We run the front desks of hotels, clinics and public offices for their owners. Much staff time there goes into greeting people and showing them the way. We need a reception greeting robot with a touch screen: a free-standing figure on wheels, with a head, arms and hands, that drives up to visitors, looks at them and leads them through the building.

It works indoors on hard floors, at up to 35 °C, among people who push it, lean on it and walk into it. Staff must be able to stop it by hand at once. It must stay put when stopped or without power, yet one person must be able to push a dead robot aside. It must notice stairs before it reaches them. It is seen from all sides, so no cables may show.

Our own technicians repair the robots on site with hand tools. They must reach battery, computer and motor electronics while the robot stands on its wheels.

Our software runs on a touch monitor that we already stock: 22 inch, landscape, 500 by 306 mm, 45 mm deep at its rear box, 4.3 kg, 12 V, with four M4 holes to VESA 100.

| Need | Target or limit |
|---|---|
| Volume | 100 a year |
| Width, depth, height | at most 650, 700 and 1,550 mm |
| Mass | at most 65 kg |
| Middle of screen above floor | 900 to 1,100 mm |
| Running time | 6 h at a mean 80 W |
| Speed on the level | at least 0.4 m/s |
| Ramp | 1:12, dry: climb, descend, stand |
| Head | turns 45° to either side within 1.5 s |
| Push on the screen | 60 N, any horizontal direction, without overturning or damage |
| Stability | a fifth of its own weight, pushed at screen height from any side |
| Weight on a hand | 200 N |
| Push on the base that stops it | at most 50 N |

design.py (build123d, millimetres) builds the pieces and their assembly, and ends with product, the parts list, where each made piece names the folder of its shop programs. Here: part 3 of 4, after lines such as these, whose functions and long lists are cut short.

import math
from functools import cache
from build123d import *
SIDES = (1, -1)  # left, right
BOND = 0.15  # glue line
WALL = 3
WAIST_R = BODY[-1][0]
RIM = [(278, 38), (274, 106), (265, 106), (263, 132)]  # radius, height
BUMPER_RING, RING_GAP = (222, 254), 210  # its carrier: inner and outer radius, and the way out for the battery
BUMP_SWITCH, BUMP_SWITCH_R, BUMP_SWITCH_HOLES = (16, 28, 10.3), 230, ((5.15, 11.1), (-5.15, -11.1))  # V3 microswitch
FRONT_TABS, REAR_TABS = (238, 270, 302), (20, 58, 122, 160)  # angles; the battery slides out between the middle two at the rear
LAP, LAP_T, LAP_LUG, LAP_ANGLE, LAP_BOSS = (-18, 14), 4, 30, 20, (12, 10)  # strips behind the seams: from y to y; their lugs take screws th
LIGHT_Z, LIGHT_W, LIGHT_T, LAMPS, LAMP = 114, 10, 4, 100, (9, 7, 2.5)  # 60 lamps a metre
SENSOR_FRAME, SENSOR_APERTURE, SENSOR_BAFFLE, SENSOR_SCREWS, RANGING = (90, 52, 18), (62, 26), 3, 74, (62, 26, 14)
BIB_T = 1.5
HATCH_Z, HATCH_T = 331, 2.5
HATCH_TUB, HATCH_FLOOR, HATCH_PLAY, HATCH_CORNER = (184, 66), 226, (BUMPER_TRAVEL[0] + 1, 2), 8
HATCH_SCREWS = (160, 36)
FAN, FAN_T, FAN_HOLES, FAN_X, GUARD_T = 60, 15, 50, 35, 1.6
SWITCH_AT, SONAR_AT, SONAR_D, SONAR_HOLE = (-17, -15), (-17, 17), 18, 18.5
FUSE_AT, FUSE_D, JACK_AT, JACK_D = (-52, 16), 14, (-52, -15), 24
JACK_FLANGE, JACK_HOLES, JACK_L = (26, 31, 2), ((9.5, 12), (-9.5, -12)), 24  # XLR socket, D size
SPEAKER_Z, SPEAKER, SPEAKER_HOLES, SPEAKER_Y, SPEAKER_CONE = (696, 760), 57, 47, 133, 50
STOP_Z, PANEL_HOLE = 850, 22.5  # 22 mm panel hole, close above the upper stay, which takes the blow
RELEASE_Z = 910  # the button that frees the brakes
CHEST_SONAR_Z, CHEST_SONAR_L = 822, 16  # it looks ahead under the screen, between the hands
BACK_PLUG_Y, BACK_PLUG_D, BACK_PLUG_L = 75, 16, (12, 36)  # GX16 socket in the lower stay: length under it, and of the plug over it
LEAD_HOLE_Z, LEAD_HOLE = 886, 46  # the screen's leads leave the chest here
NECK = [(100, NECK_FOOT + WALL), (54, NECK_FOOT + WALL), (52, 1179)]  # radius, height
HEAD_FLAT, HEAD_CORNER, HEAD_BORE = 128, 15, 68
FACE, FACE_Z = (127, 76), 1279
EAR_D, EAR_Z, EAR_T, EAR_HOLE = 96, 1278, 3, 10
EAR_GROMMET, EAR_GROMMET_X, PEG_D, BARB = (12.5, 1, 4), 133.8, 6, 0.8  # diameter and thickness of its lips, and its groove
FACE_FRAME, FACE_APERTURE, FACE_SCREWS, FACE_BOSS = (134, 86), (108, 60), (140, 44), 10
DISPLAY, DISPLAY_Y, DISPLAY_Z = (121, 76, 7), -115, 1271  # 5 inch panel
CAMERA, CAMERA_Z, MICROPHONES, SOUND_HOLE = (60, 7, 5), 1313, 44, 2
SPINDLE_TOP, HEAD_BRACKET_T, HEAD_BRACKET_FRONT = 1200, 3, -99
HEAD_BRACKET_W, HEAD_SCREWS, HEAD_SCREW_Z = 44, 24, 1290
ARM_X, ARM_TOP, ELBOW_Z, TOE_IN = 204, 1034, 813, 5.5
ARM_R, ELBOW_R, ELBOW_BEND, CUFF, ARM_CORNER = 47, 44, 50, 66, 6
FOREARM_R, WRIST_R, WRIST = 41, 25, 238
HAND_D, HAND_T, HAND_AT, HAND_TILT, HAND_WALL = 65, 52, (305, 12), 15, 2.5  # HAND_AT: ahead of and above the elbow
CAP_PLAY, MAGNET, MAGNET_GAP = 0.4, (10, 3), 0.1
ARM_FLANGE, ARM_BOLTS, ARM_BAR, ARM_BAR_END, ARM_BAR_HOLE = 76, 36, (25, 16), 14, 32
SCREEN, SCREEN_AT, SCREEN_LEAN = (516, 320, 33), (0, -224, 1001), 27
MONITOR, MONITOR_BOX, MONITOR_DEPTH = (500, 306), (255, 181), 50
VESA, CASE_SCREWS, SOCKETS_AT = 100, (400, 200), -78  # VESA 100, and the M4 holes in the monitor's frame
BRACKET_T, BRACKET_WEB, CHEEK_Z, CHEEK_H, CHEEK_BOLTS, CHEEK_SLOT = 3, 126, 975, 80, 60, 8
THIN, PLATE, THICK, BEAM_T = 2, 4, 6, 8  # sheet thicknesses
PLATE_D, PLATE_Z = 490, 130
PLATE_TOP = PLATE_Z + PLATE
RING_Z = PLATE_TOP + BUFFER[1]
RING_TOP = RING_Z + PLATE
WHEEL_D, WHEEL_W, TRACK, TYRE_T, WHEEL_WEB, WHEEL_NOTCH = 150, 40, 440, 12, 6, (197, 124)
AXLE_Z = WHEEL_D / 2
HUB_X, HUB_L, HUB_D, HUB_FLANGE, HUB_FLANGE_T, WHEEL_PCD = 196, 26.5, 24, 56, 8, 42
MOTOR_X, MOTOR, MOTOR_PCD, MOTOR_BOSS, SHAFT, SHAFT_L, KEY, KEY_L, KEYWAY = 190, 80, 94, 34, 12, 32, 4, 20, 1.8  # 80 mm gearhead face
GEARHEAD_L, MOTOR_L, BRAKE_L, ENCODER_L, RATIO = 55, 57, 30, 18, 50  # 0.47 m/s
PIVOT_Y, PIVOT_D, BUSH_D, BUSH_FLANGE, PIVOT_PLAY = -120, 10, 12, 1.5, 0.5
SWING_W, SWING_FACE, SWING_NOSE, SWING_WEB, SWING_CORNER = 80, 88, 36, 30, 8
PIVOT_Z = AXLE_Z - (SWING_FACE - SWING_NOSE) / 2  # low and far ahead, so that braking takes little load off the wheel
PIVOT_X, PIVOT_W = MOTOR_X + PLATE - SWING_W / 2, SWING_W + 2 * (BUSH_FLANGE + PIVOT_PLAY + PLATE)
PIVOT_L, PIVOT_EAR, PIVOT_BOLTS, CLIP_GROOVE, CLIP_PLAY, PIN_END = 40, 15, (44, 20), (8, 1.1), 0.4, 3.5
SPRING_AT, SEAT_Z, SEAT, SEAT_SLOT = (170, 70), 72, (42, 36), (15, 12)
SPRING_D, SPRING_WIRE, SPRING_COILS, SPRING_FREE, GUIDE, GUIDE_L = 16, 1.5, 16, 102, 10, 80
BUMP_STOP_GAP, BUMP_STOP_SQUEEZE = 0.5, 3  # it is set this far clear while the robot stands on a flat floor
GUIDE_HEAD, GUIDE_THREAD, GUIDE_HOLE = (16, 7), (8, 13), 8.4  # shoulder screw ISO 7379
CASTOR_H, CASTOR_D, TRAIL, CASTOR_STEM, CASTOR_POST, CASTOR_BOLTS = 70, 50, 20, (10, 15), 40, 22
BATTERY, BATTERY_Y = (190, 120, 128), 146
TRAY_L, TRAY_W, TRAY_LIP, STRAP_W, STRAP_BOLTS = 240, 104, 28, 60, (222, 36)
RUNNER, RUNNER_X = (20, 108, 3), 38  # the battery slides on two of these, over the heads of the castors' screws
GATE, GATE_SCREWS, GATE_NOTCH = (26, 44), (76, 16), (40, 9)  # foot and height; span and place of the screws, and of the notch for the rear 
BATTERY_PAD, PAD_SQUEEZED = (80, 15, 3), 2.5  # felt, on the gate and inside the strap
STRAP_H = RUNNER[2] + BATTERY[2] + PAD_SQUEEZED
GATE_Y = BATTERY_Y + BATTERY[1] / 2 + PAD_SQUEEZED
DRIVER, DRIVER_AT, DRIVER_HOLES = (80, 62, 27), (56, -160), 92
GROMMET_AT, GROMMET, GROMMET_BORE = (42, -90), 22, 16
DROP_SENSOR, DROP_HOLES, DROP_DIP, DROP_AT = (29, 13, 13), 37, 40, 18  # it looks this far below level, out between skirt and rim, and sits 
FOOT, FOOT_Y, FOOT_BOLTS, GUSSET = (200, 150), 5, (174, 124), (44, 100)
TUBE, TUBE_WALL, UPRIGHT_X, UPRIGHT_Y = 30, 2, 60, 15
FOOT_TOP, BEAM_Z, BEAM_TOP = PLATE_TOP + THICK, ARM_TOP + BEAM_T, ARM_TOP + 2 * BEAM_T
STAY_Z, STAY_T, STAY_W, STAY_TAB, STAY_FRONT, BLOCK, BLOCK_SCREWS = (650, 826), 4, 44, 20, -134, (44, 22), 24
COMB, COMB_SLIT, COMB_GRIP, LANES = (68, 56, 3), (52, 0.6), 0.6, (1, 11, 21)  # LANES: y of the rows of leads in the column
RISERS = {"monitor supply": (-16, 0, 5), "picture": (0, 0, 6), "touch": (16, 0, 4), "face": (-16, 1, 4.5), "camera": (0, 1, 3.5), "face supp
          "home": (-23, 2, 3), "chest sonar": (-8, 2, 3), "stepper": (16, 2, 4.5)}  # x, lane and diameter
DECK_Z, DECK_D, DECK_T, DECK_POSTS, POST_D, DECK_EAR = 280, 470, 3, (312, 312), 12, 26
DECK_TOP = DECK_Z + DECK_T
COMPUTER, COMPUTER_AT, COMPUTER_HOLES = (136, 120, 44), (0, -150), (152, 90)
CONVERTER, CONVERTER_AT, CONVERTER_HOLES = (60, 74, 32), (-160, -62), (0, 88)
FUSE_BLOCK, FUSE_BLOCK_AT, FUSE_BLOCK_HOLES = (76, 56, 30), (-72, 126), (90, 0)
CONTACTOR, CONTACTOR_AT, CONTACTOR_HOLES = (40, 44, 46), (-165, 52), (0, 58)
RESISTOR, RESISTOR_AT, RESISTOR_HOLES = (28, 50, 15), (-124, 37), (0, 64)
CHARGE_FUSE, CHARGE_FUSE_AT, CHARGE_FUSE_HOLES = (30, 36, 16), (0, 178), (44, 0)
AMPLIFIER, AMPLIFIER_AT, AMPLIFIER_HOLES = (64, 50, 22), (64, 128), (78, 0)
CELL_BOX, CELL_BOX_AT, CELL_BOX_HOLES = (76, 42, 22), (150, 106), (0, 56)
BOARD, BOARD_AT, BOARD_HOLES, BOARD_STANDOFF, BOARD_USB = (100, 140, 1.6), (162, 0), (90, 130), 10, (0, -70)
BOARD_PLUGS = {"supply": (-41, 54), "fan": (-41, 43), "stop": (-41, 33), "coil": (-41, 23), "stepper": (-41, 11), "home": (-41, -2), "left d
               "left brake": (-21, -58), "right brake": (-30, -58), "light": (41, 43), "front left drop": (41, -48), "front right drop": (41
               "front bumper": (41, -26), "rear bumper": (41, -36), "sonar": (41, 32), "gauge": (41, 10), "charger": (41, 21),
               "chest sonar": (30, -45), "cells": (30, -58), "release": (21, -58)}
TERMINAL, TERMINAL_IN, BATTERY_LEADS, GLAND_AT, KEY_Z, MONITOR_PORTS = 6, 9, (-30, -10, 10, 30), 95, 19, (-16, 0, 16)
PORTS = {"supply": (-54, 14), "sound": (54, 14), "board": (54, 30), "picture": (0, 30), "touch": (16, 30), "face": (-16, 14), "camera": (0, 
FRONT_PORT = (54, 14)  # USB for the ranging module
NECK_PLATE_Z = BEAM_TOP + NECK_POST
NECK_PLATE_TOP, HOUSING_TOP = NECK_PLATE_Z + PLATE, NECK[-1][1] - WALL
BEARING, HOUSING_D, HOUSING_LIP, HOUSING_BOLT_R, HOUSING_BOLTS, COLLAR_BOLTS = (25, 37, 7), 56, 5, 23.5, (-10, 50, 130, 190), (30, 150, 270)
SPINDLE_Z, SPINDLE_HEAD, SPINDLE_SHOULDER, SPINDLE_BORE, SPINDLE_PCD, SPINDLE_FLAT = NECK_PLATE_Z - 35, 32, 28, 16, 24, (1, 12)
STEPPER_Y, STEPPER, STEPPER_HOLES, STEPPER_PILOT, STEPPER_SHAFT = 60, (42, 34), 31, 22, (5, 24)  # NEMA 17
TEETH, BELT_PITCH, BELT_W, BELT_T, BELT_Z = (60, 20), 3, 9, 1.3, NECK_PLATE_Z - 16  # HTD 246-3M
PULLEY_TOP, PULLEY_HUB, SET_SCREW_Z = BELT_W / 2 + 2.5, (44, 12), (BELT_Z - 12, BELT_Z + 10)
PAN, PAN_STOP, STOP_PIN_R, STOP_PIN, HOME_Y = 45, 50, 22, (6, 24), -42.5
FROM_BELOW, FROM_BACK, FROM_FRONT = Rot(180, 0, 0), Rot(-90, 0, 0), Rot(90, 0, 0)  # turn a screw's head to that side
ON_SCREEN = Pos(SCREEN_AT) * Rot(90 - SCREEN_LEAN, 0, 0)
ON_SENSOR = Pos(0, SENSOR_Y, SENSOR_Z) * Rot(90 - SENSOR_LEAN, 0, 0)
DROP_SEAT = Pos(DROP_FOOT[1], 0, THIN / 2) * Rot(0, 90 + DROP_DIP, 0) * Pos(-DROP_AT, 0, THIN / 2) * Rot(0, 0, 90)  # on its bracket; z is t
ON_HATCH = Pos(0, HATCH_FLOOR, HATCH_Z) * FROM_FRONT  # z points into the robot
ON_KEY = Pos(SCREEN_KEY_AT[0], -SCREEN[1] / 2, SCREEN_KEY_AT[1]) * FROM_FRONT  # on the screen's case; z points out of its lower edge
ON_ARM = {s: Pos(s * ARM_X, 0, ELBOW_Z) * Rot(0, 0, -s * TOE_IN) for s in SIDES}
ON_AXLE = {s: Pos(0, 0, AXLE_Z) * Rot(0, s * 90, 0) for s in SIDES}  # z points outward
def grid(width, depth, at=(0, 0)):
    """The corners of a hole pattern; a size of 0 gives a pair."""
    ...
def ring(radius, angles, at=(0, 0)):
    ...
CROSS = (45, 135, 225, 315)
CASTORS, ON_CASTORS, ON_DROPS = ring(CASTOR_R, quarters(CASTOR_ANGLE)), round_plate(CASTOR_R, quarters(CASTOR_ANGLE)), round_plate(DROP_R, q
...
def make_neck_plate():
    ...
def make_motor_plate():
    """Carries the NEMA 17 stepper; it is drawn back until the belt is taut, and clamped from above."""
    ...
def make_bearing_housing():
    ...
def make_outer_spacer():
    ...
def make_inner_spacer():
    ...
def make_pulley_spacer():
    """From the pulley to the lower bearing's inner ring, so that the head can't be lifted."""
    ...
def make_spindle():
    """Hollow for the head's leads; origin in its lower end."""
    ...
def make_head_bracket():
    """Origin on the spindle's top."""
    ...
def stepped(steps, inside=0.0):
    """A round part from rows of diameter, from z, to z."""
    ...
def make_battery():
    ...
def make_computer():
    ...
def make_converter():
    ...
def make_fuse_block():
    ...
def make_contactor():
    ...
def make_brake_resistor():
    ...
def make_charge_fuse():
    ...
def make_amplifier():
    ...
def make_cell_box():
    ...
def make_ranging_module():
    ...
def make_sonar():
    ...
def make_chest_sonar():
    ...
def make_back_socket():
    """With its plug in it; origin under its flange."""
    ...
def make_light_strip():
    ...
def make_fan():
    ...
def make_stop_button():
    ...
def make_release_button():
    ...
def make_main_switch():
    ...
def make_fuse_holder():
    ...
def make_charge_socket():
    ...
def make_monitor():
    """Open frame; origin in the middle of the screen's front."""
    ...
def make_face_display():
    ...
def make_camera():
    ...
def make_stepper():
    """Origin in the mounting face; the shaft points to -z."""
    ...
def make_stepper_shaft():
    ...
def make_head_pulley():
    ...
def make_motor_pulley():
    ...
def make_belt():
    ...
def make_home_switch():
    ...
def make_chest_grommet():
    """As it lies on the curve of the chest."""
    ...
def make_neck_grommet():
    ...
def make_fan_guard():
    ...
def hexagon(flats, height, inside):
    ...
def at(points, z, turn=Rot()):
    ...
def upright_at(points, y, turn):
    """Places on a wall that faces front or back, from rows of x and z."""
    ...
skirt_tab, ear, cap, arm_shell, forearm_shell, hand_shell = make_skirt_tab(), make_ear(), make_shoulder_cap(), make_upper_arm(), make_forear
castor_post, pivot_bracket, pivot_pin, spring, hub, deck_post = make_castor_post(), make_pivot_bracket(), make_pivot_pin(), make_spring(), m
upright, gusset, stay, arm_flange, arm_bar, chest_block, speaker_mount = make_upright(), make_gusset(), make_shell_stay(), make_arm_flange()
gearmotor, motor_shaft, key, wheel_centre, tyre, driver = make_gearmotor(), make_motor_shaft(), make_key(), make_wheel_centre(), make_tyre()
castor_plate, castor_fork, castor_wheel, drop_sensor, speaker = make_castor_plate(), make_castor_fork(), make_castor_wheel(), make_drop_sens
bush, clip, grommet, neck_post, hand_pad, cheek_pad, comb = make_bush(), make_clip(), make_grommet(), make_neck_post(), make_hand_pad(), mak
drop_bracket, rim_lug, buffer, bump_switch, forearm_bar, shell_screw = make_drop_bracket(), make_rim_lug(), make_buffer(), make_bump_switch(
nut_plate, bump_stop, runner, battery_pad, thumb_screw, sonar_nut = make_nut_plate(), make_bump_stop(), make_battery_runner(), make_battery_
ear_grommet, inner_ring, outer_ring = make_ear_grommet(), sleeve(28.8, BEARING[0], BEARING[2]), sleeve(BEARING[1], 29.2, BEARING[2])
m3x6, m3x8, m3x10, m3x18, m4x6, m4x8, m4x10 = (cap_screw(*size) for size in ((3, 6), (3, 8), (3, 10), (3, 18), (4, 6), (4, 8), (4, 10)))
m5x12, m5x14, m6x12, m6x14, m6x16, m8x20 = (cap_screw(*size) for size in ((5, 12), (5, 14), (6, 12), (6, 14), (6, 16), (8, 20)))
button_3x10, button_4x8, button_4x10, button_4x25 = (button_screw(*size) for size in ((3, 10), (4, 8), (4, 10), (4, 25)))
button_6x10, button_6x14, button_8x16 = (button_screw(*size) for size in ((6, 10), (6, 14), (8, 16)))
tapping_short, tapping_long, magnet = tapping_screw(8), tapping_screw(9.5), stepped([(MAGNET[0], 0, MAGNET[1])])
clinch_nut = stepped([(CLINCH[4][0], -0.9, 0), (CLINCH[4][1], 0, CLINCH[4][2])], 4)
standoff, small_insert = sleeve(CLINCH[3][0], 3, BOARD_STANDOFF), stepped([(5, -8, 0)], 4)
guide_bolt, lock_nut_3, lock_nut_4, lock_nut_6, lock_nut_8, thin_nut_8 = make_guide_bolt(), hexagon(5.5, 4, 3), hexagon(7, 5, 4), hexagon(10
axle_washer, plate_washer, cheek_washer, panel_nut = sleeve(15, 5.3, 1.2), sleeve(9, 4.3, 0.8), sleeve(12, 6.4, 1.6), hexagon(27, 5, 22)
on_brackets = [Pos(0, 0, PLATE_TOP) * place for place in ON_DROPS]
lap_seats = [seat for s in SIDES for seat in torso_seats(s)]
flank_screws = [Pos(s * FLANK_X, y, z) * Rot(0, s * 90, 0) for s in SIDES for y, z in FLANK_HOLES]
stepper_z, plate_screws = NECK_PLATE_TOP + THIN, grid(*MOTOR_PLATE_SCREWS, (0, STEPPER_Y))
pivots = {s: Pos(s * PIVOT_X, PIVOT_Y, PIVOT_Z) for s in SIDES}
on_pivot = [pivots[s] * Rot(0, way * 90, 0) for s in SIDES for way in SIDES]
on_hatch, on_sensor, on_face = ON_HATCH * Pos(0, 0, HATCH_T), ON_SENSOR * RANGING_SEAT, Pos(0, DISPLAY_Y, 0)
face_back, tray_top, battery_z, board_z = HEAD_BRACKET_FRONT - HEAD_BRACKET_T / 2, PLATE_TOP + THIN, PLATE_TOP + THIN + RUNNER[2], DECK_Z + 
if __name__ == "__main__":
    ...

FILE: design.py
    battery_pads = [Pos(0, GATE_Y, PLATE_TOP + GATE[1] / 2) * FROM_BACK, Pos(0, BATTERY_Y, tray_top + STRAP_H),
                    *[Pos(s * (BATTERY[0] / 2 + PAD_SQUEEZED), BATTERY_Y, battery_z + BATTERY[2] / 2) * Rot(0, s * 90, 0) for s in SIDES]]
    cheek_bolts = [Pos(s * UPRIGHT_X, UPRIGHT_Y, z) * Rot(0, s * 90, 0) for s in SIDES for _, z in grid(0, CHEEK_BOLTS, (0, CHEEK_Z))]
    block_screws = [p for z in STAY_Z for p in grid(BLOCK_SCREWS, 0, (0, z + STAY_TAB))]
    stepper_holes, fan_holes = grid(STEPPER_HOLES, STEPPER_HOLES, (0, STEPPER_Y)), grid(FAN_HOLES, FAN_HOLES, (FAN_X, 0))
    skirt_screws = [Rot(0, 0, 180) * seat for seat in skirt_screw_seats()]
    bearings = (NECK_PLATE_TOP, HOUSING_TOP - HOUSING_LIP - BEARING[2])
    hand_x = ARM_X - HAND_AT[0] * math.sin(math.radians(TOE_IN))

    assembly = Compound(children=[
        Pos(0, 0, PLATE_Z) * make_chassis_plate(),  # Chassis plate-1
        *[Pos(0, 0, CASTOR_H) * place * castor_post for place in ON_CASTORS],  # Castor post
        *[place * castor_plate for place in at(CASTORS, 0)],  # Castor plate
        *[place * castor_fork for place in at(CASTORS, 0)],  # Castor fork
        *[Pos(x, y + TRAIL, CASTOR_D / 2) * Rot(0, 90, 0) * castor_wheel for x, y in CASTORS],  # Castor wheel
        *[place * button_8x16 for place in at(CASTOR_SCREWS, PLATE_TOP)],  # Castor screw
        *[pivots[s] * pivot_bracket for s in SIDES],  # Pivot bracket
        *[place * m6x16 for place in at(PIVOT_HOLES, PLATE_TOP)],  # Pivot screw
        *[place * lock_nut_6 for place in at(PIVOT_HOLES, PLATE_Z - PLATE, FROM_BELOW)],  # Pivot nut
        *[pivots[s] * Rot(0, 90, 0) * pivot_pin for s in SIDES],  # Pivot pin
        *[place * Pos(0, 0, PIVOT_W / 2 + CLIP_PLAY + 0.05) * Rot(0, 0, 270) * clip for place in on_pivot],  # Pivot clip
        *[place * Pos(0, 0, SWING_W / 2) * bush for place in on_pivot],  # Pivot bush
        Pos(MOTOR_X, 0, AXLE_Z) * make_left_swing_arm(),  # Left swing arm-1

        Pos(-MOTOR_X, 0, AXLE_Z) * make_right_swing_arm(),  # Right swing arm-1
        *[place * spring for place in at(GUIDES, SEAT_Z)],  # Spring
        *[place * guide_bolt for place in at(GUIDES, PLATE_Z - GUIDE_L, FROM_BELOW)],  # Guide bolt
        *[place * lock_nut_8 for place in at(GUIDES, PLATE_TOP)],  # Guide nut
        *[place * bump_stop for place in at(BUMP_STOPS, AXLE_Z + MOTOR / 2 + BUMP_STOP_GAP)],  # Bump stop
        *[place * thin_nut_8 for place in at(BUMP_STOPS, PLATE_TOP)],  # Bump stop nut
        *[ON_AXLE[s] * Pos(0, 0, MOTOR_X) * gearmotor for s in SIDES],  # Gearmotor
        *[ON_AXLE[s] * Pos(0, 0, MOTOR_X) * motor_shaft for s in SIDES],  # Motor shaft
        *[ON_AXLE[s] * place * button_6x14 for s in SIDES for place in at(ring(MOTOR_PCD / 2, CROSS), MOTOR_X + PLATE)],  # Motor screw
        *[ON_AXLE[s] * Pos(SHAFT / 2 - 2.5, 0, MOTOR_X + KEY_Z) * key for s in SIDES],  # Key
        *[ON_AXLE[s] * Pos(0, 0, HUB_X) * hub for s in SIDES],  # Wheel hub
        *[ON_AXLE[s] * Pos(0, 0, HUB_X + HUB_L) * axle_washer for s in SIDES],  # Axle washer
        *[ON_AXLE[s] * Pos(0, 0, HUB_X + HUB_L + 1.2) * m5x12 for s in SIDES],  # Axle screw
        *[ON_AXLE[s] * Pos(0, 0, TRACK / 2) * wheel_centre for s in SIDES],  # Wheel centre
        *[ON_AXLE[s] * Pos(0, 0, TRACK / 2) * tyre for s in SIDES],  # Tyre
        *[ON_AXLE[s] * place * m5x14 for s in SIDES for place in at(ring(WHEEL_PCD / 2, CROSS), (TRACK + WHEEL_WEB) / 2)],  # Wheel screw
        *[place * grommet for place in at(GROMMETS, PLATE_Z)],  # Grommet
        *[place * drop_bracket for place in on_brackets],  # Drop bracket
        *[place * m4x6 for place in at(DROP_SCREWS, PLATE_TOP + THIN)],  # Drop bracket screw
        *[place * DROP_SEAT * drop_sensor for place in on_brackets],  # Drop sensor
        *[place * DROP_SEAT * hole * m3x6 for place in on_brackets for hole in at(grid(DROP_HOLES, 0), 1.5)],  # Drop sensor screw
        *[Pos(s * DRIVER_AT[0], DRIVER_AT[1], PLATE_TOP) * driver for s in SIDES],  # Motor driver
        *[place * m4x6 for place in at(DRIVER_SCREWS, PLATE_TOP + THIN)],  # Driver screw
        Pos(0, BATTERY_Y, PLATE_TOP) * make_battery_tray(),  # Battery tray-1
        *[Pos(s * RUNNER_X, BATTERY_Y, tray_top) * runner for s in SIDES],  # Battery runner
        Pos(0, BATTERY_Y, battery_z) * make_battery(),  # Battery-1
        Pos(0, BATTERY_Y, tray_top) * make_battery_strap(),  # Battery strap-1
        Pos(0, GATE_Y, PLATE_TOP) * make_battery_gate(),  # Battery gate-1
        *[place * battery_pad for place in battery_pads],  # Battery pad
        *[place * thumb_screw for place in at(THUMB_SCREWS, tray_top)],  # Gate screw
        *[place * m4x8 for place in at(grid(*STRAP_BOLTS, (0, BATTERY_Y)), tray_top + THIN)],  # Strap screw
        *[place * deck_post for place in at(grid(*DECK_POSTS), PLATE_TOP)],  # Deck post
        *[place * m5x14 for place in at(grid(*DECK_POSTS), PLATE_Z, FROM_BELOW)],  # Post screw
        Pos(0, 0, DECK_Z) * make_deck(),  # Deck-1
        *[place * m5x12 for place in at(grid(*DECK_POSTS), DECK_TOP)],  # Deck screw
        *[place * clinch_nut for place in at(DECK_SCREWS, DECK_Z, FROM_BELOW)],  # Deck nut
        *[place * clinch_nut for place in upright_at(grid(*HATCH_SCREWS, (0, HATCH_Z)), HATCH_FLOOR - HATCH_T - DECK_T, FROM_FRONT)],  # Hatch nut
        *[place * Pos(0, 0, -PLATE) * FROM_BELOW * clinch_nut for place in flank_screws],  # Flank nut
        *[place * standoff for place in at(grid(*BOARD_HOLES, BOARD_AT), DECK_Z)],  # Board standoff
        Pos(*BOARD_AT, board_z) * make_controller_board(),  # Controller board-1
        *[place * m3x8 for place in at(grid(*BOARD_HOLES, BOARD_AT), board_z + BOARD[2])],  # Board screw
        Pos(*COMPUTER_AT, DECK_TOP) * make_computer(),  # Computer-1
        Pos(*CONVERTER_AT, DECK_TOP) * make_converter(),  # Converter-1
        Pos(*FUSE_BLOCK_AT, DECK_TOP) * make_fuse_block(),  # Fuse block-1
        Pos(*CONTACTOR_AT, DECK_TOP) * make_contactor(),  # Contactor-1
        Pos(*RESISTOR_AT, DECK_TOP) * make_brake_resistor(),  # Brake resistor-1
        Pos(*CHARGE_FUSE_AT, DECK_TOP) * make_charge_fuse(),  # Charge fuse-1
        Pos(*AMPLIFIER_AT, DECK_TOP) * make_amplifier(),  # Amplifier-1
        Pos(*CELL_BOX_AT, DECK_TOP) * make_cell_box(),  # Cell box-1
        *[place * m4x8 for place in at(DECK_SCREWS, DECK_TOP + THIN)],  # Unit screw
        Pos(0, FOOT_Y, PLATE_TOP) * make_column_foot(),  # Column foot-1
        *[Pos(s * UPRIGHT_X, UPRIGHT_Y, FOOT_TOP) * upright for s in SIDES],  # Upright
        *[Pos(s * UPRIGHT_X, UPRIGHT_Y, FOOT_TOP) * Rot(0, 0, way * 90) * Pos(TUBE / 2, PLATE / 2, 0) * Rot(90, 0, 0) * gusset for s in SIDES for way in SIDES],  # Gusset
        *[Pos(0, 0, z) * stay for z in STAY_Z],  # Shell stay
        *[Pos(0, 0, z + STAY_T / 2) * comb for z in STAY_Z],  # Lead comb
        *[Pos(s * (UPRIGHT_X + TUBE / 2), UPRIGHT_Y, CHEEK_Z) * Rot(0, s * 90, 0) * cheek_pad for s in SIDES],  # Cheek pad
        Pos(0, 0, BEAM_Z) * make_shoulder_beam(),  # Shoulder beam-1
        *[place * m8x20 for place in at(grid(*FOOT_BOLTS, (0, FOOT_Y)), FOOT_TOP)],  # Foot screw
        *[place * lock_nut_8 for place in at(grid(*FOOT_BOLTS, (0, FOOT_Y)), PLATE_Z, FROM_BELOW)],  # Foot nut
        *[place * neck_post for place in at(NECK_POST_AT, BEAM_TOP)],  # Neck post
        Pos(0, 0, NECK_PLATE_Z) * make_neck_plate(),  # Neck plate-1
        *[place * m5x12 for place in at(NECK_POST_AT, NECK_PLATE_TOP)],  # Neck plate screw
        Pos(0, 0, NECK_PLATE_TOP) * make_bearing_housing(),  # Bearing housing-1
        *[place * button_4x10 for place in at(ring(HOUSING_BOLT_R, HOUSING_BOLTS), NECK_PLATE_Z, FROM_BELOW)],  # Housing screw
        *[Pos(0, 0, z) * outer_ring for z in bearings],  # Bearing outer ring
        *[Pos(0, 0, z) * inner_ring for z in bearings],  # Bearing inner ring
        Pos(0, 0, NECK_PLATE_TOP + BEARING[2]) * make_outer_spacer(),  # Outer spacer-1
        Pos(0, 0, NECK_PLATE_TOP + BEARING[2]) * make_inner_spacer(),  # Inner spacer-1
        Pos(0, 0, SPINDLE_Z) * make_spindle(),  # Spindle-1
        Pos(0, 0, BELT_Z + PULLEY_TOP) * make_pulley_spacer(),  # Pulley spacer-1
        Pos(0, 0, BELT_Z) * make_head_pulley(),  # Head pulley-1
        Pos(BEARING[0] / 2 - SPINDLE_FLAT[0] + 10, 0, SET_SCREW_Z[0]) * Rot(0, 90, 0) * stepped([(6, -10, 0)]),  # Head set screw-1
        Pos(0, -STOP_PIN_R, BELT_Z + PULLEY_TOP - STOP_PIN[1] / 2) * stepped([(STOP_PIN[0], 0, STOP_PIN[1])]),  # Stop pin-1
        Pos(0, STEPPER_Y, NECK_PLATE_TOP) * make_motor_plate(),  # Motor plate-1
        *[place * plate_washer for place in at(plate_screws, stepper_z)],  # Motor plate washer
        *[place * m4x8 for place in at(plate_screws, stepper_z + 0.8)],  # Motor plate screw
        Pos(0, STEPPER_Y, stepper_z) * make_stepper(),  # Stepper-1
        Pos(0, STEPPER_Y, stepper_z) * make_stepper_shaft(),  # Stepper shaft-1
        *[place * m3x6 for place in at(stepper_holes, NECK_PLATE_TOP, FROM_BELOW)],  # Stepper screw
        Pos(0, STEPPER_Y, BELT_Z) * make_motor_pulley(),  # Motor pulley-1
        Pos(STEPPER_SHAFT[0] / 2 - 0.5 + 5, STEPPER_Y, SET_SCREW_Z[1]) * Rot(0, 90, 0) * stepped([(3, -5, 0)]),  # Motor set screw-1
        Pos(0, 0, BELT_Z) * make_belt(),  # Belt-1
        Pos(0, HOME_Y, NECK_PLATE_Z) * make_home_switch(),  # Home switch-1
        Pos(0, HOME_Y, NECK_PLATE_Z - 6) * FROM_BELOW * button_3x10,  # Home switch screw-1
        Pos() * make_chest_shell(),  # Chest shell-1
        Pos() * make_chest_grommet(),  # Chest grommet-1
        Pos() * make_bib(),  # Bib-1
        Pos(0, -WAIST_R - BOND - BIB_T, CHEST_SONAR_Z) * FROM_FRONT * make_chest_sonar(),  # Chest sonar-1
        Pos(0, WALL + 0.7 - WAIST_R, CHEST_SONAR_Z) * FROM_BACK * sonar_nut,  # Sonar nut-2
        *[Pos(0, 0, z + STAY_TAB) * chest_block for z in STAY_Z],  # Chest block
        *[place * small_insert for place in upright_at(block_screws, STAY_FRONT, FROM_BACK)],  # Block insert
        *[place * m4x10 for place in upright_at(block_screws, STAY_FRONT + STAY_T, FROM_BACK)],  # Block screw
        Pos() * make_left_lower_lap(),  # Left lower lap-1
        Pos() * make_left_upper_lap(),  # Left upper lap-1
        Pos() * make_right_lower_lap(),  # Right lower lap-1
        Pos() * make_right_upper_lap(),  # Right upper lap-1
        *[seat.offset(-WALL - 2 * BOND).location * small_insert for seat in lap_seats + [skirt_seat(s) for s in SIDES]],  # Lap insert
        Pos() * make_back_shell(),  # Back shell-1
        *[seat.offset(0.03).location * shell_screw for seat in lap_seats],  # Lap screw
        Pos(0, BACK_PLUG_Y, STAY_Z[0] + STAY_T / 2) * make_back_socket(),  # Back socket-1
        Pos(0, BACK_PLUG_Y, STAY_Z[0] - STAY_T / 2) * FROM_BELOW * hexagon(19, 3, BACK_PLUG_D),  # Back socket nut-1
        *[Pos(0, WAIST_R, z - STAY_TAB) * FROM_BACK * shell_screw for z in STAY_Z],  # Back screw
        *[Pos(0, 0, z) * speaker_mount for z in SPEAKER_Z],  # Speaker mount
        *[Pos(0, SPEAKER_Y, z) * FROM_FRONT * speaker for z in SPEAKER_Z],  # Speaker
        *[place * tapping_long for z in SPEAKER_Z for place in upright_at(grid(SPEAKER_HOLES, SPEAKER_HOLES, (0, z)), SPEAKER_Y - THIN, FROM_FRONT)],  # Speaker screw
        Pos(0, WAIST_R + 0.1, STOP_Z) * FROM_BACK * make_stop_button(),  # Stop button-1
        Pos(0, WAIST_R - WALL - 0.85, STOP_Z) * FROM_FRONT * panel_nut,  # Panel nut-1
        Pos(0, WAIST_R + 0.1, RELEASE_Z) * FROM_BACK * make_release_button(),  # Release button-1
        Pos(0, WAIST_R - WALL - 0.85, RELEASE_Z) * FROM_FRONT * panel_nut,  # Panel nut-3
        Pos(BRACKET_AT) * make_left_screen_bracket(),  # Left screen bracket-1
        Pos(BRACKET_AT) * make_right_screen_bracket(),  # Right screen bracket-1
        *[place * Pos(0, 0, CHEEK_X + BRACKET_T / 2 - UPRIGHT_X) * cheek_washer for place in cheek_bolts],  # Cheek washer
        *[place * Pos(0, 0, CHEEK_X + BRACKET_T / 2 - UPRIGHT_X + 1.6) * m6x12 for place in cheek_bolts],  # Cheek screw
        ON_SCREEN * make_screen_case(),  # Screen case-1
        ON_SCREEN * make_monitor(),  # Monitor-1
        ON_SCREEN * make_bezel(),  # Bezel-1
        ON_SCREEN * ON_KEY * make_screen_key(),  # Screen key-1
        *[ON_SCREEN * place * button_4x8 for place in at(grid(*CASE_SCREWS), -SCREEN[2], FROM_BELOW)],  # Case screw
        *[ON_SCREEN * place * m4x10 for place in at(grid(VESA, VESA), -MONITOR_DEPTH - BRACKET_T, FROM_BELOW)],  # Monitor screw
        Pos() * make_lead_cover(),  # Lead cover-1
        *[ON_SCREEN * Pos(s * hand_x, -SCREEN[1] / 2, -6) * FROM_BACK * hand_pad for s in SIDES],  # Hand pad
        *[ON_ARM[s] * arm_shell for s in SIDES],  # Upper arm
        *[ON_ARM[s] * Pos(0, 0, ARM_TOP - ELBOW_Z) * arm_flange for s in SIDES],  # Arm flange
        *[ON_ARM[s] * arm_bar for s in SIDES],  # Arm bar
        *[ON_ARM[s] * Pos(0, -ARM_BAR[1] / 2, 0) * FROM_FRONT * forearm_bar for s in SIDES],  # Forearm bar
        *[ON_ARM[s] * Pos(0, -CUFF, 0) * FROM_FRONT * forearm_shell for s in SIDES],  # Forearm
        *[ON_ARM[s] * Pos(0, -WRIST, 0) * hand_shell for s in SIDES],  # Hand
        *[place * m6x14 for place in at(ARM_HOLES, BEAM_TOP)],  # Arm screw
        *[Pos(s * ARM_X, 0, ARM_TOP) * Rot(0, 0, 90 - 90 * s) * cap for s in SIDES],  # Shoulder cap
        *[place * magnet for place in at(grid(2 * ARM_X, 0), BEAM_TOP + MAGNET_GAP)],  # Cap magnet
        Pos() * make_neck(),  # Neck-1
        *[place * button_3x10 for place in at(ring(HOUSING_BOLT_R, COLLAR_BOLTS), NECK[-1][1])],  # Neck screw
        Pos(0, 0, SPINDLE_TOP) * make_head_bracket(),  # Head bracket-1
        Pos(0, 0, SPINDLE_TOP) * make_neck_grommet(),  # Neck grommet-1
        *[place * m3x10 for place in at(ring(SPINDLE_PCD / 2, CROSS), SPINDLE_TOP + HEAD_BRACKET_T)],  # Spindle screw
        *[place * clinch_nut for place in upright_at(grid(HEAD_SCREWS, 0, (0, HEAD_SCREW_Z)), HEAD_FLAT - WALL - HEAD_BRACKET_T, FROM_FRONT)],  # Head nut
        Pos() * make_face_shell(),  # Face shell-1
        Pos() * make_head_lap(),  # Head lap-1
        Pos() * make_face_frame(),  # Face frame-1
        Pos(0, WALL + BOND - HEAD_FLAT, FACE_Z) * FROM_FRONT * make_face_window(),  # Face window-1
        on_face * Pos(0, 0, DISPLAY_Z) * FROM_FRONT * make_face_display(),  # Face display-1
        on_face * Pos(0, -CAMERA[2], CAMERA_Z) * FROM_FRONT * make_camera(),  # Camera-1
        *[place * small_insert for place in upright_at(grid(*FACE_SCREWS, (0, FACE_Z)), face_back, FROM_BACK)],  # Face insert
        *[place * m4x10 for place in upright_at(grid(*FACE_SCREWS, (0, FACE_Z)), face_back + HEAD_BRACKET_T, FROM_BACK)],  # Face screw
        Pos() * make_head_back(),  # Head back-1
        *[place * button_4x10 for place in upright_at(grid(HEAD_SCREWS, 0, (0, HEAD_SCREW_Z)), HEAD_FLAT, FROM_BACK)],  # Head screw
        *[Pos(s * EAR_GROMMET_X, 0, EAR_Z) * Rot(0, s * 90, 0) * ear_grommet for s in SIDES],  # Ear grommet
        *[Rot(0, 0, 90 - 90 * s) * ear for s in SIDES],  # Ear
        Pos() * make_rim(),  # Rim-1
        *[place * rim_lug for place in ON_LUGS],  # Rim lug
        *[place * small_insert for place in at(RIM_SCREWS, RING_Z)],  # Lug insert
        Pos(0, 0, RING_Z) * make_bumper_ring(),  # Bumper ring-1
        *[place * buffer for place in at(BUFFERS, RING_Z)],  # Buffer
        *[place * shell_screw for place in at(RIM_SCREWS, RING_TOP)],  # Lug screw
        *[place * button_6x10 for place in at(BUFFERS, PLATE_Z, FROM_BELOW) + at(BUFFERS, RING_TOP)],  # Buffer screw
        *[Pos(0, 0, PLATE_Z) * place * bump_switch for place in ON_BUMP_SWITCHES],  # Bump switch
        *[place * m3x18 for place in at(BUMP_SWITCH_SCREWS, PLATE_Z - BUMP_SWITCH[2], FROM_BELOW)],  # Bump switch screw
        *[Pos(0, 0, PLATE_TOP) * place * nut_plate for place in ON_BUMP_SWITCHES],  # Nut plate
        Pos(0, 0, LIGHT_Z) * make_light_strip(),  # Light strip-1
        Pos() * make_front_skirt(),  # Front skirt-1
        Pos() * make_left_skirt_lap(),  # Left skirt lap-1
        Pos() * make_right_skirt_lap(),  # Right skirt lap-1
        *[place * Pos(0, 0, LAP_T) * shell_screw for place in flank_screws],  # Flank screw
        Rot(0, 0, 180) * make_rear_skirt(),  # Rear skirt-1
        *[Rot(0, 0, a) * Pos(0, 0, RING_TOP) * skirt_tab for a in FRONT_TABS + REAR_TABS],  # Skirt tab
        *[place * m4x10 for place in at(SHELL_BOLTS, RING_Z, FROM_BELOW)],  # Tab screw
        *[place * shell_screw for place in skirt_screws],  # Skirt screw
        Pos() * make_front_apron(),  # Front apron-1
        ON_SENSOR * make_sensor_frame(),  # Sensor frame-1
        ON_SENSOR * make_sensor_window(),  # Sensor window-1
        on_sensor * Pos(0, 0, -RANGING[2]) * make_ranging_module(),  # Ranging module-1
        *[on_sensor * place * tapping_short for place in at(grid(SENSOR_SCREWS, 0), -1.5, FROM_BELOW)],  # Ranging screw
        Rot(0, 0, 180) * make_rear_apron(),  # Rear apron-1
        Pos() * make_hatch(),  # Hatch-1
        *[ON_HATCH * place * button_4x8 for place in at(grid(*HATCH_SCREWS), 0, FROM_BELOW)],  # Hatch screw
        on_hatch * Pos(FAN_X, 0, 0) * make_fan(),  # Fan-1
        *[ON_HATCH * place * button_4x25 for place in at(fan_holes, 0, FROM_BELOW)],  # Fan screw
        on_hatch * Pos(FAN_X, 0, FAN_T) * make_fan_guard(),  # Fan guard-1
        *[on_hatch * place * lock_nut_4 for place in at(fan_holes, FAN_T + GUARD_T)],  # Fan nut
        ON_HATCH * Pos(*SWITCH_AT, 0) * FROM_BELOW * make_main_switch(),  # Main switch-1
        on_hatch * Pos(*SWITCH_AT, 0) * panel_nut,  # Panel nut-2
        ON_HATCH * Pos(*FUSE_AT, 0) * FROM_BELOW * make_fuse_holder(),  # Fuse holder-1
        on_hatch * Pos(*FUSE_AT, 0) * hexagon(17, 4, FUSE_D),  # Fuse holder nut-1
        ON_HATCH * Pos(*JACK_AT, 0) * FROM_BELOW * make_charge_socket(),  # Charge socket-1
        *[ON_HATCH * place * button_3x10 for place in at(JACK_SCREWS, -JACK_FLANGE[2], FROM_BELOW)],  # Socket screw
        *[on_hatch * place * lock_nut_3 for place in at(JACK_SCREWS, 0)],  # Socket nut
        ON_HATCH * Pos(*SONAR_AT, 0) * FROM_BELOW * make_sonar(),  # Sonar-1
        on_hatch * Pos(*SONAR_AT, 0) * sonar_nut,  # Sonar nut-1
    ])

    UP, DOWN, FRONT, BACK, LEFT, RIGHT = (0, 0, 1), (0, 0, -1), (0, -1, 0), (0, 1, 0), (1, 0, 0), (-1, 0, 0)
    WHITE, GREEN, FRAME = "#f1ede4 paint", "#0b3b31 paint", "dark grey paint"
    STEEL, STRONG_STEEL, ALUMINIUM, SHEET = "mild steel S235", "structural steel S355", "aluminium 6061-T6", "aluminium 5052-H32"

    def made(material, finish, *names):
        return {name: {"folder": name.lower().replace(" ", "_"), "material": material, "finish": finish} for name in names}

    def standard(size, *names):
        return {name: {"bought": size} for name in names}

    def unit(name, finish, grams, *threads, **more):
        return {"bought": name, "finish": finish, "grams": grams, **({"threads": list(threads)} if threads else {}), **more}

    def thread(d, pitch, points, start, end, male=False):
        return [{"male": male, "d": d, "pitch": pitch, "from": [x, y, start], "to": [x, y, end]} for x, y in points]

    def each(name, last, first=1):
        return [f"{name}-{k}" for k in range(first, last + 1)]

    def share(name, count, k):
        """The copies of the k-th of several like groups."""
        return each(name, count * k, count * (k - 1) + 1)

    def put(copies, way=None, travel=40, **more):
        return {"put": [copies] if isinstance(copies, str) else copies, **({"from": list(way), "travel": travel} if way else {}), **more}

    def group(name, *steps):
        return {"group": name, "steps": list(steps)}

    def joined(how, piece, *others):
        return [[other, piece, how] for other in others]

    def hinge(name, on, moves, point, axis, **more):
        return {"name": name, "type": "hinge", "on": on, "moves": moves, "at": list(point), "axis": list(axis), **more}

    def tilt_to(reach, height, rise):
        """The angle at which a point, reach behind and height above the pivot, has risen to rise."""
        return math.degrees(math.asin(rise / math.hypot(reach, height)) - math.atan2(height, reach))

    sides = [(1, "left", 1), (2, "right", -1)]
    laps = {"Left lower lap": (1, 2), "Left upper lap": (3, 4), "Right lower lap": (5, 6), "Right upper lap": (7, 8), "Left skirt lap": (9,), "Right skirt lap": (10,)}  # with their inserts
    gearhead_top = AXLE_Z + MOTOR / 2 - PIVOT_Z
    bump = tilt_to(-PIVOT_Y, gearhead_top, gearhead_top + BUMP_STOP_GAP + BUMP_STOP_SQUEEZE)
    droop = -tilt_to(SPRING_AT[1] - PIVOT_Y + GUIDE_HEAD[0] / 2, PLATE_Z - GUIDE_L - PIVOT_Z, SEAT_Z - PLATE - PIVOT_Z)

    screen_front = tuple(Plane(ON_SCREEN).z_dir)
    screen_back, sensor_back, screen_down = tuple(-Plane(ON_SCREEN).z_dir), tuple(-Plane(on_sensor).z_dir), tuple(-Plane(ON_SCREEN).y_dir)
    gearmotor_name = f"geared brushless motor 24 V 60 W 3.8 A, {RATIO}:1, 80 mm face, with Hall sensors, encoder and spring-applied brake 12 V 5 W 0.16 N m"
    castor_name, wheel_name, stepper_name = "swivel castor 50 mm, polyurethane, 40 kg, with stem M10", "drive wheel 150 x 40, polyurethane on aluminium", "stepper motor NEMA 17, 12 V 1.3 A, 0.28 N m"

    def drive_steps(k, side, s):
        out, arm = (s, 0, 0), f"{side.title()} swing arm-1"
        return group(f"{side} drive", put(arm), put(f"Pivot bush-{2 * k - 1}", LEFT, 15), put(f"Pivot bush-{2 * k}", RIGHT, 15), put([f"Gearmotor-{k}", f"Motor shaft-{k}"], (-s, 0, 0), 60),
                     put(share("Motor screw", 4, k), out), put(f"Key-{k}", (0, 0, -s), 10), put(f"Wheel hub-{k}", out), put(f"Axle washer-{k}", out), put(f"Axle screw-{k}", out),
                     put([f"Wheel centre-{k}", f"Tyre-{k}"], out, 60), put(share("Wheel screw", 4, k), out))

    def drop_steps(k):
        beam = Plane(on_brackets[k - 1] * DROP_SEAT).z_dir
        return [group(f"drop sensor {k}", put(f"Drop bracket-{k}"), put(f"Drop sensor-{k}", beam, 20), put(share("Drop sensor screw", 2, k), beam, 20)), put(f"@drop sensor {k}", UP)]

    def lap_step(name, inserts):
        seats = lap_seats + [skirt_seat(s) for s in SIDES]
        return group(name.lower(), put(f"{name}-1"), *[put(f"Lap insert-{k}", seats[k - 1].z_dir, 15) for k in inserts])

    def arm_steps(k, side, s):
        ahead = -Plane(ON_ARM[s]).y_dir
        return [group(f"{side} arm steel", put(f"Arm flange-{k}"), put(f"Arm bar-{k}", DOWN, 20)),
                group(f"{side} arm", put(f"Upper arm-{k}"), put(f"@{side} arm steel", UP, 260), put(f"Forearm bar-{k}", ahead, 100), put(f"Forearm-{k}", ahead, 230), put(f"Hand-{k}", ahead, 60)),
                put(f"@{side} arm", path=[[0, 0, -20], [s * 200, 0, 0]])]

    def lead(d, colour, *corners):
        """Straight runs with a bend of BEND diameters at each corner; a corner may name the body that carries it."""
        points, bodies = [Vector(c[:3]) for c in corners], [c[3] if len(c) > 3 else "frame" for c in corners]
        ways = [(b - a).normalized() for a, b in zip(points, points[1:])]
        through = [(bodies[0], points[0], ways[0])]
        for body, corner, come, go in zip(bodies[1:], points[1:], ways, ways[1:]):
            half, radius = math.radians(come.get_angle(go)) / 2, BEND * d
            crest = corner + (go - come).normalized() * radius * (1 / math.cos(half) - 1)
            through += [(body, corner - come * radius * math.tan(half), come), *[(body, crest, (come + go).normalized())] * (half > 0.4), (body, corner + go * radius * math.tan(half), go)]
        through.append((bodies[-1], points[-1], ways[-1]))
        return {"d": d, "finish": f"{colour} rubber", "through": [[body, [round(v, 2) for v in point], [round(v, 3) for v in way]] for body, point, way in through]}

    def pair(*corners):
        """A red and a black wire, side by side."""
        return [lead(1.8, colour, *[(x + 0.7 * s, y + 1.2 * s, z + s * (0 < k < len(corners) - 1)) for k, (x, y, z) in enumerate(corners)]) for s, colour in zip(SIDES, (RED, BLACK))]

    def run(start, z, *over):
        """From a place, straight up or down to a level, and along it over these places."""
        return [start, *[(*p[:2], z) for p in (start, *over)]]

    def hop(start, z, *over):
        return [*run(start, z, *over), over[-1]]

    def terminals(place, size, floor=DECK_TOP):
        """Gives the place of a unit's terminal from its x and its row."""
        return lambda x, row: (place[0] + x, place[1] + row * (size[1] / 2 - TERMINAL_IN), floor + size[2] + TERMINAL)

    def motor_driver(s, x):
        return terminals((0, DRIVER_AT[1]), DRIVER, PLATE_TOP)(s * x, 1)

    def plug(name):
        return BOARD_AT[0] + BOARD_PLUGS[name][0], BOARD_AT[1] + BOARD_PLUGS[name][1], board_z + BOARD[2]

    def port(name, y):
        """Out of the computer's back, as far as y."""
        return [(PORTS[name][0], v, DECK_TOP + PORTS[name][1]) for v in (COMPUTER_AT[1] + COMPUTER[1] / 2 + 2, y)]

    def from_battery(k, z):
        """Through a loop between the uprights, which lets the pack slide right out before it is unplugged."""
        x, y, low = BATTERY_LEADS[k], BATTERY_Y - BATTERY[1] / 2 - 6, battery_z + BATTERY[2] - 40
        return [(x, y, low), (x, y - 95, low), (x, y - 95, low + 40), (x, y - 18, low + 40), (x, y - 18, z)]

    def to_hatch(x, z, depth, ahead):
        return [(x, HATCH_FLOOR - depth - v, HATCH_Z + z) for v in (ahead, 0)]

    def riser(name):
        x, lane, _ = RISERS[name]
        return x, LANES[lane]

    def rising(name, colour, *corners):
        return lead(RISERS[name][2], colour, *corners)

    def to_monitor(x):
        socket = (ON_SCREEN * Pos(x, SOCKETS_AT, -MONITOR_DEPTH - 2)).position
        return [(x, LANES[0], LEAD_HOLE_Z), (x, socket.Y + (socket.Z - LEAD_HOLE_Z) / math.tan(math.radians(SCREEN_LEAN)), LEAD_HOLE_Z), tuple(socket)]

    def to_head(name, angle, x, y, z):  # these leads have micro plugs, which go through the bore one by one and are not drawn
        """Up the column and through the spindle; the free length under it takes the twist."""
        (u, v), = ring(3.5, [angle])
        return [*port(name, LANES[1]), (PORTS[name][0], LANES[1], 930), (u, v, BEAM_Z - 10, "head"), (u, v, z, "head"), *[(x, y + 25, z, "head")] * (x != 0), (x, y, z, "head")]

    def below_deck(name, over, place, z):
        """From a plug, at one height to a place beside the deck or in its opening, and down to z."""
        return [*run(plug(name), over, place), (*place, z)]

    def to_drop_sensor(k, z):
        """Down inside the bumper ring, out under it, and into the sensor's end."""
        x, y = (math.copysign(1, v) for v in tuple(ON_DROPS[k].position)[:2])
        end = [tuple((on_brackets[k] * DROP_SEAT * Pos(x * y * (DROP_SENSOR[0] / 2 + v), 0, DROP_SENSOR[2] / 2)).position) for v in (22, 0)]
        return [(x * 108, y * 172, z), (x * 108, y * 172, end[0][2] + 2), *end]

    def at_switch(k, y):
        """The last run to a bump switch's terminals, on its inner side."""
        return [tuple((Pos(0, 0, PLATE_Z - 8) * ON_BUMP_SWITCHES[k] * Pos(-BUMP_SWITCH[0] / 2 - v, y, 0)).position) for v in (14, 0)]

    def to_brake(side, s):
        x, y, arm = s * (GROMMET_AT[0] - 4), GROMMET_AT[1], f"{side} swing arm"
        return [(x, y + 2.5, AXLE_Z + 25), *[(s * (MOTOR_X - GEARHEAD_L - MOTOR_L - BRAKE_L + 6), -35 - v, AXLE_Z, arm) for v in (25, 0)]]

    def back_pin(s):
        """In the back socket: the speakers' leads lie left (1) and right (-1), the stop button's (0) in front and the release button's (2) behind."""
        return ring(4, [90 * s - 90], (0, BACK_PLUG_Y))[0]

    def slack_to(s, y, z, wide, low):
        """From the back plug, down through a loop that lets the back shell stand 300 off, and up to a unit on it."""
        top, loop, across = STAY_Z[0] + STAY_T / 2 + BACK_PLUG_L[1], back_pin(s)[1] - 14, wide + math.copysign(34, wide)
        return [*run((*back_pin(s), top), top + 24 + 5 * abs(s), (wide, loop)), *run((wide, loop, 0), low, (across, loop))[1:],
                (across, loop, z), (wide, y - 6, z), (math.copysign(17 if z in SPEAKER_Z else 10, wide), y + 6, z)]

    def to_motor(k, side, s):
        x, y, arm = s * (GROMMET_AT[0] + 2.5), GROMMET_AT[1], f"{side} swing arm"
        gland = [(s * GLAND_AT, -MOTOR / 2 - v, AXLE_Z, arm) for v in (8, 32)]
        return [*gland, (x, y, AXLE_Z + 25), *hop((x, y, 0), 196, motor_driver(s, abs(x)))[1:]]

    fuse, contactor, converter, amplifier = terminals(FUSE_BLOCK_AT, FUSE_BLOCK), terminals(CONTACTOR_AT, CONTACTOR), terminals(CONVERTER_AT, CONVERTER), terminals(AMPLIFIER_AT, AMPLIFIER)
    resistor, charge_fuse, cell_box = terminals(RESISTOR_AT, RESISTOR), terminals(CHARGE_FUSE_AT, CHARGE_FUSE), terminals(CELL_BOX_AT, CELL_BOX)
    BEND, RED, BLACK, GREY = 3.6, "#b3201a", "black", "grey"
    light, socket_z = below_deck("light", 318, ring(DECK_D / 2 + 9, [29])[0], 230), STAY_Z[0] + STAY_T / 2 - BACK_PLUG_L[0]
    light += [(*ring(BUMPER_RING[0] - 14, [29])[0], z) for z in (light[-1][2], PLATE_TOP + 14)]  # round the inside of the bumper ring, which gives it slack
    sonar_lead = (0, CHEST_SONAR_L - 3 - WAIST_R - BOND - BIB_T, CHEST_SONAR_Z - SONAR_D / 2)
    ranging, usb_y = (on_sensor * Pos(0, -RANGING[1] / 2, -RANGING[2] / 2 - 3)).position, COMPUTER_AT[1] - COMPUTER[1] / 2 - 2
    light_end = [v * (RIM[2][0] + LIGHT_T / 2) / math.hypot(*light[-1][:2]) for v in light[-1][:2]]
    stepper_plug, usb = (STEPPER[0] / 2 + 5, STEPPER_Y, stepper_z + 24), (BOARD_AT[0] + BOARD_USB[0], BOARD_AT[1] + BOARD_USB[1], board_z + 7)
    fan_lead, home_lead = (FAN_X + 17, HATCH_FLOOR - HATCH_T - FAN_T / 2 - 2, HATCH_Z + FAN / 2), (0, HOME_Y - 7, NECK_PLATE_Z - 3)

    # Rails
    #   25.6 V 20 A: battery, main fuse, main switch, fuse block (4 mm2)
    #   29.2 V 5 A: charge socket (15 A a contact), charge fuse 7.5 A, the charge port of the battery's protection board (2 x 1 mm2)
    #   25.6 V 15 A: fuse block, contactor, right motor driver, left motor driver (4 mm2, link 2 x 1.5 mm2); both motors together peak at 13 A
    #   12 V 10 A: converter, fed by the 7.5 A fuse (1.5 mm2), to computer 2 A, monitor 2.1 A, amplifier 1 A and controller board 3 A (2 x 1 mm2 each)
    #   12 V 2 A: cell box, with its own fuse, through J22 and the release button to the two brake coils, 0.8 A (2 x 0.5 mm2); one set of cells gives over an hour of pushing
    #   5 V 1 A: regulator on the controller board, to the drop sensors and both sonars; 5 V 1.5 A: the computer's USB, to face display, camera and ranging module
    # Drives and inputs
    #   wheel motors: each on its 8 A driver by one cable with three phases, Hall sensors and encoder. Speed, direction, braking, both encoder channels and overload: board J7, J8
    #   release button: J23, through the back plug. While it is held, the brakes are open and the contactor is off, whatever the state of stop button, main switch and battery; about 35 N then rolls the robot
    #   head stepper: A4988 on the board, J5; its home switch: J6; fan: J2; light: J11
    #   drop sensors: J12 to J15. Each sees the floor 425 from the axis, about 160 ahead of its castor and outside its track; from full speed the robot stops in 80, or 130 on a damp floor, delay included
    #   bumper: a push of about 30 N on skirt, apron or rim shifts them 2 and opens a bump switch; the front three lie in series on J16, the rear three on J17.
    #     Within 400 of anything that it sees or has mapped, the robot creeps at 0.1 m/s, from which it stops in 9, inside the bumper's travel
    #   ramps: the robot takes every mapped ramp at the same creep, since a damp one leaves its tyres almost no reserve
    #   rear sonar: J18; chest sonar: J21, which stops the robot short of a counter or a person before hands and screen reach them
    #   battery gauge: SMBus on J19, so that the computer shows the charge, warns, and shuts down before the pack cuts out
    #   charger: its plug ties the socket's third pin to minus, which holds contactor and brake coils off through J20
    #   stop button: J3, through the back plug, in series with the contactor's coil on J4, the brake coils and the stepper's supply, so it cuts all three drives while the computer stays on.
    #     The dropped contactor lays the brake resistor across the drivers, which drains them and takes what the motors give back while the robot is pushed
    #   computer: HDMI and USB to the monitor and to the face display, USB to camera and board, line out to the amplifier, which drives both speakers through the back plug.
    #     USB to the ranging module, which sees the floor from 250 ahead; its depth pictures and gyro, with the wheel counts, map the room and find the way
    #   the leads under the chassis plate are tied to it with adhesive clips
    cables = [
        lead(4, RED, *from_battery(0, HATCH_Z + FUSE_AT[1]), *to_hatch(FUSE_AT[0] - 3, FUSE_AT[1], 36, 22)),
        lead(4, RED, *to_hatch(FUSE_AT[0] + 3, FUSE_AT[1], 36, 16)[::-1], *to_hatch(SWITCH_AT[0] - 4, SWITCH_AT[1], 36, 16)),
        lead(4, RED, *run(fuse(26, 1), 338, (SWITCH_AT[0] + 4, fuse(26, 1)[1])), *to_hatch(SWITCH_AT[0] + 4, SWITCH_AT[1], 36, 12)),
        lead(4, BLACK, *from_battery(2, 335), *run(fuse(26, -1), 335)[::-1]),
        lead(4.5, BLACK, *from_battery(1, 323), *run(charge_fuse(0, -1), 323)[::-1]),
        lead(4.5, BLACK, *[(x, CHARGE_FUSE_AT[1] + 8, DECK_TOP + 11) for x in (-CHARGE_FUSE[0] / 2, -33)], *to_hatch(JACK_AT[0], JACK_AT[1] - 4, JACK_L, 18)),
        lead(4, RED, *hop(fuse(-26, 1), 352, contactor(-8, 1))),
        lead(4, RED, *run(contactor(8, 1), 352, (-88, -54)), *hop((-88, -54, 0), 200, motor_driver(-1, 74))[1:]),
        lead(4, BLACK, *run(fuse(-26, -1), 338, (-96, -62)), *hop((-96, -62, 0), 188, motor_driver(-1, 84))[1:]),
        lead(6, BLACK, *hop(motor_driver(-1, 28), 190, motor_driver(1, 28))),
        lead(3, RED, *hop(resistor(0, 1), 347, contactor(10, -1))),
        lead(3, BLACK, *hop(resistor(0, -1), 331, fuse(-3, -1))),
        *[lead(6.5, BLACK, *to_motor(*side)) for side in sides],
        lead(3, RED, *hop(fuse(-14, 1), 362, converter(6, 1))),
        lead(3, BLACK, *hop(fuse(-14, -1), 368, converter(16, 1))),
        lead(5, BLACK, *run(converter(19, -1), 340, (-100, -80)), *port("supply", -62)[::-1]),
        rising("monitor supply", BLACK, *run(converter(7, -1), 380, riser("monitor supply")), *to_monitor(MONITOR_PORTS[0])),
        lead(5, BLACK, *hop(converter(-5, -1), 394, (100, -30), plug("supply"))),
        lead(5, BLACK, *hop(converter(-17, -1), 402, (-90, 62), amplifier(10, -1))),
        *pair(*hop(plug("fan"), 376, (104, 70), (108, 120), fan_lead)),
        lead(4, GREY, *run(plug("stop"), 366, (90, 56), back_pin(0)), (*back_pin(0), socket_z)),
        lead(4, GREY, *slack_to(0, WAIST_R - 42, STOP_Z, 48, 560)),
        lead(3, GREY, *hop(plug("coil"), 378, (90, 44), (-120, 44), contactor(0, -1))),
        rising("stepper", GREY, *run(plug("stepper"), 345, (85, 42), (35, 42), riser("stepper")), (*riser("stepper"), 930), (58, 80, 1020), (58, 80, 1060), (56, *stepper_plug[1:]), stepper_plug),
        rising("home", GREY, *run(plug("home"), 356, (-23, -17), riser("home")), (*riser("home"), 930), (-30, -64, 1010), (0, -64, home_lead[2]), home_lead),
        lead(4, GREY, *run(plug("left drive"), 318, (90, -38)), *hop((90, -38, 0), 205, motor_driver(1, 80))[1:]),
        lead(4, GREY, *run(plug("right drive"), 330, (-30, -56)), *hop((-30, -56, 0), 215, motor_driver(-1, 60))[1:]),
        *pair(*light, (*light_end, light[-1][2]), (*light_end, LIGHT_Z + LIGHT_W / 2)),
        *[lead(3, GREY, *below_deck(f"{side} brake", over, place, z), (s * (GROMMET_AT[0] - 4), GROMMET_AT[1] + 2.5, z), *to_brake(side, s))
          for (k, side, s), over, place, z in zip(sides, (324, 312), ((94, -52), (60, -64)), (232, 250))],
        lead(2.5, GREY, *below_deck("front left drop", 312, ring(DECK_D / 2 + 9, [-52])[0], 210), *to_drop_sensor(0, 210)),
        lead(2.5, GREY, *below_deck("front right drop", 336, (8, -58), 262), *to_drop_sensor(1, 262)),
        lead(2.5, GREY, *below_deck("rear left drop", 318, ring(DECK_D / 2 + 9, [52])[0], 210), *to_drop_sensor(2, 210)),
        lead(2.5, GREY, *below_deck("rear right drop", 349, (-8, -30), 256), (-124, -10, 256), *to_drop_sensor(3, 256)),
        lead(2.5, GREY, *below_deck("front bumper", 324, (70, -24), 222), *run((GROMMET_AT[0] - 4, GROMMET_AT[1] - 2.5, 222), PLATE_Z - 10, (52, -116), (90, -76)), *at_switch(0, 4)),
        lead(2.5, GREY, *at_switch(0, -4)[::-1], *[(x, y, PLATE_Z - 8) for x, y in ((90, -90), (50, -170))], *at_switch(1, 4)),
        lead(2.5, GREY, *at_switch(1, -4)[::-1], *[(x, y, PLATE_Z - 8) for x, y in ((-50, -170), (-90, -90))], *at_switch(2, 4)),
        lead(2.5, GREY, *below_deck("rear bumper", 340, (-8, -46), 226), (-8, GROMMET_AT[1] - 2.5, 226), *run((4 - GROMMET_AT[0], GROMMET_AT[1] - 2.5, 226), PLATE_Z - 10, (0, -76), (0, 94), (-160, 94)), *at_switch(3, 4)),
        lead(2.5, GREY, *at_switch(3, -4)[::-1], (-150, 112, PLATE_Z - 8), *at_switch(4, 4)),
        lead(2.5, GREY, *at_switch(4, -4)[::-1], (150, 112, PLATE_Z - 8), *at_switch(5, 4)),
        rising("chest sonar", GREY, *run(plug("chest sonar"), 412, (84, 50), (-8, 50), riser("chest sonar")), (*riser("chest sonar"), 740), (-8, 34, 760), (-40, 34, 775), (-36, -40, 775), (*sonar_lead[:2], 775), sonar_lead),
        lead(4, BLACK, *hop(cell_box(20, -1), 352, (176, -20), plug("cells"))),
        lead(4, GREY, *run(plug("release"), 420, (100, 90), back_pin(2)), (*back_pin(2), socket_z)),
        lead(4, GREY, *slack_to(2, WAIST_R - 42, RELEASE_Z, -56, 560)),
        lead(3, GREY, *run(plug("sonar"), HATCH_Z + SONAR_AT[1], (120, 150), (20, 165)), *to_hatch(*SONAR_AT, 24, 22)),
        lead(3, GREY, *from_battery(3, 360), *run(plug("gauge"), 360, (110, 66))[::-1]),
        lead(2.5, GREY, *run(plug("charger"), 372, (100, 160), (-68, 168)), *to_hatch(JACK_AT[0] - 4, JACK_AT[1] + 4, JACK_L, 20)),
        lead(4, BLACK, tuple(ranging), *hop((0, ranging.Y, 0), 180, (FRONT_PORT[0], usb_y - 32, DECK_TOP + FRONT_PORT[1]))[1:], (FRONT_PORT[0], usb_y, DECK_TOP + FRONT_PORT[1])),  # with slack to take the front skirt off
        rising("picture", BLACK, *port("picture", LANES[0]), *to_monitor(MONITOR_PORTS[1])),
        rising("touch", BLACK, *port("touch", LANES[0]), *to_monitor(MONITOR_PORTS[2])),
        rising("face", BLACK, *to_head("face", 210, -10, DISPLAY_Y + DISPLAY[2] + 4, DISPLAY_Z)),
        rising("camera", BLACK, *to_head("camera", 90, 0, DISPLAY_Y, CAMERA_Z + 0.5)),
        rising("face supply", BLACK, *to_head("face supply", 330, 10, DISPLAY_Y + DISPLAY[2] + 4, DISPLAY_Z)),
        lead(4, BLACK, *port("board", -62), (usb[0], -105, usb[2]), usb),
        lead(3.5, BLACK, *port("sound", -68), *[(*p, 326) for p in ((88, -10), (92, 80))], *run(amplifier(20, -1), 326)[::-1]),
        *[lead(3.5, GREY, *run(amplifier(x, 1), z, back_pin(s)), (*back_pin(s), socket_z)) for s, x, z in zip(SIDES, (-8, -20), (388, 396))],
        *[lead(3.5, GREY, *slack_to(s, SPEAKER_Y - 26, z, wide, 540)) for s, z, wide in zip(SIDES, SPEAKER_Z, (56, -48))],
    ]

    product = {
        "name": "Reception robot with touch screen",
        "yearly": 100,
        "pieces": {
            **made("ABS", WHITE, "Front apron", "Rear apron", "Chest shell", "Back shell", "Neck", "Face shell", "Head back"),
            **made("ABS", GREEN, "Rim", "Front skirt", "Rear skirt"),
            **made("PVC", WHITE, "Upper arm"),
            **made("PVC", GREEN, "Forearm"),
            **made("PA12", WHITE, "Hand", "Hatch", "Screen key", "Lead cover"),
            **made("PA12", GREEN, "Bib", "Ear", "Shoulder cap"),
            **made("PA12", "black plastic", "Sensor frame", "Face frame", "Chest block", "Speaker mount", "Rim lug"),
            **made("PA12", "white plastic", *laps, "Head lap"),
            **made("acrylic", "#140c0a plastic", "Sensor window"),  # a dark grade that passes infrared
            **made("acrylic", "#1c1c1e plastic", "Face window"),  # neutral smoked grade that passes half the visible light; it looks black over the dark frame
            **made("acrylic", "black plastic", "Bezel"),
            **made("rubber EPDM", "black rubber", "Lead comb"),
            **made(STEEL, FRAME, "Chassis plate", "Pivot bracket", "Battery tray", "Battery strap", "Battery gate",
                   "Left screen bracket", "Right screen bracket", "Column foot", "Upright", "Gusset", "Shell stay", "Cheek pad"),
            **made(STRONG_STEEL, FRAME, "Left swing arm", "Right swing arm", "Shoulder beam"),
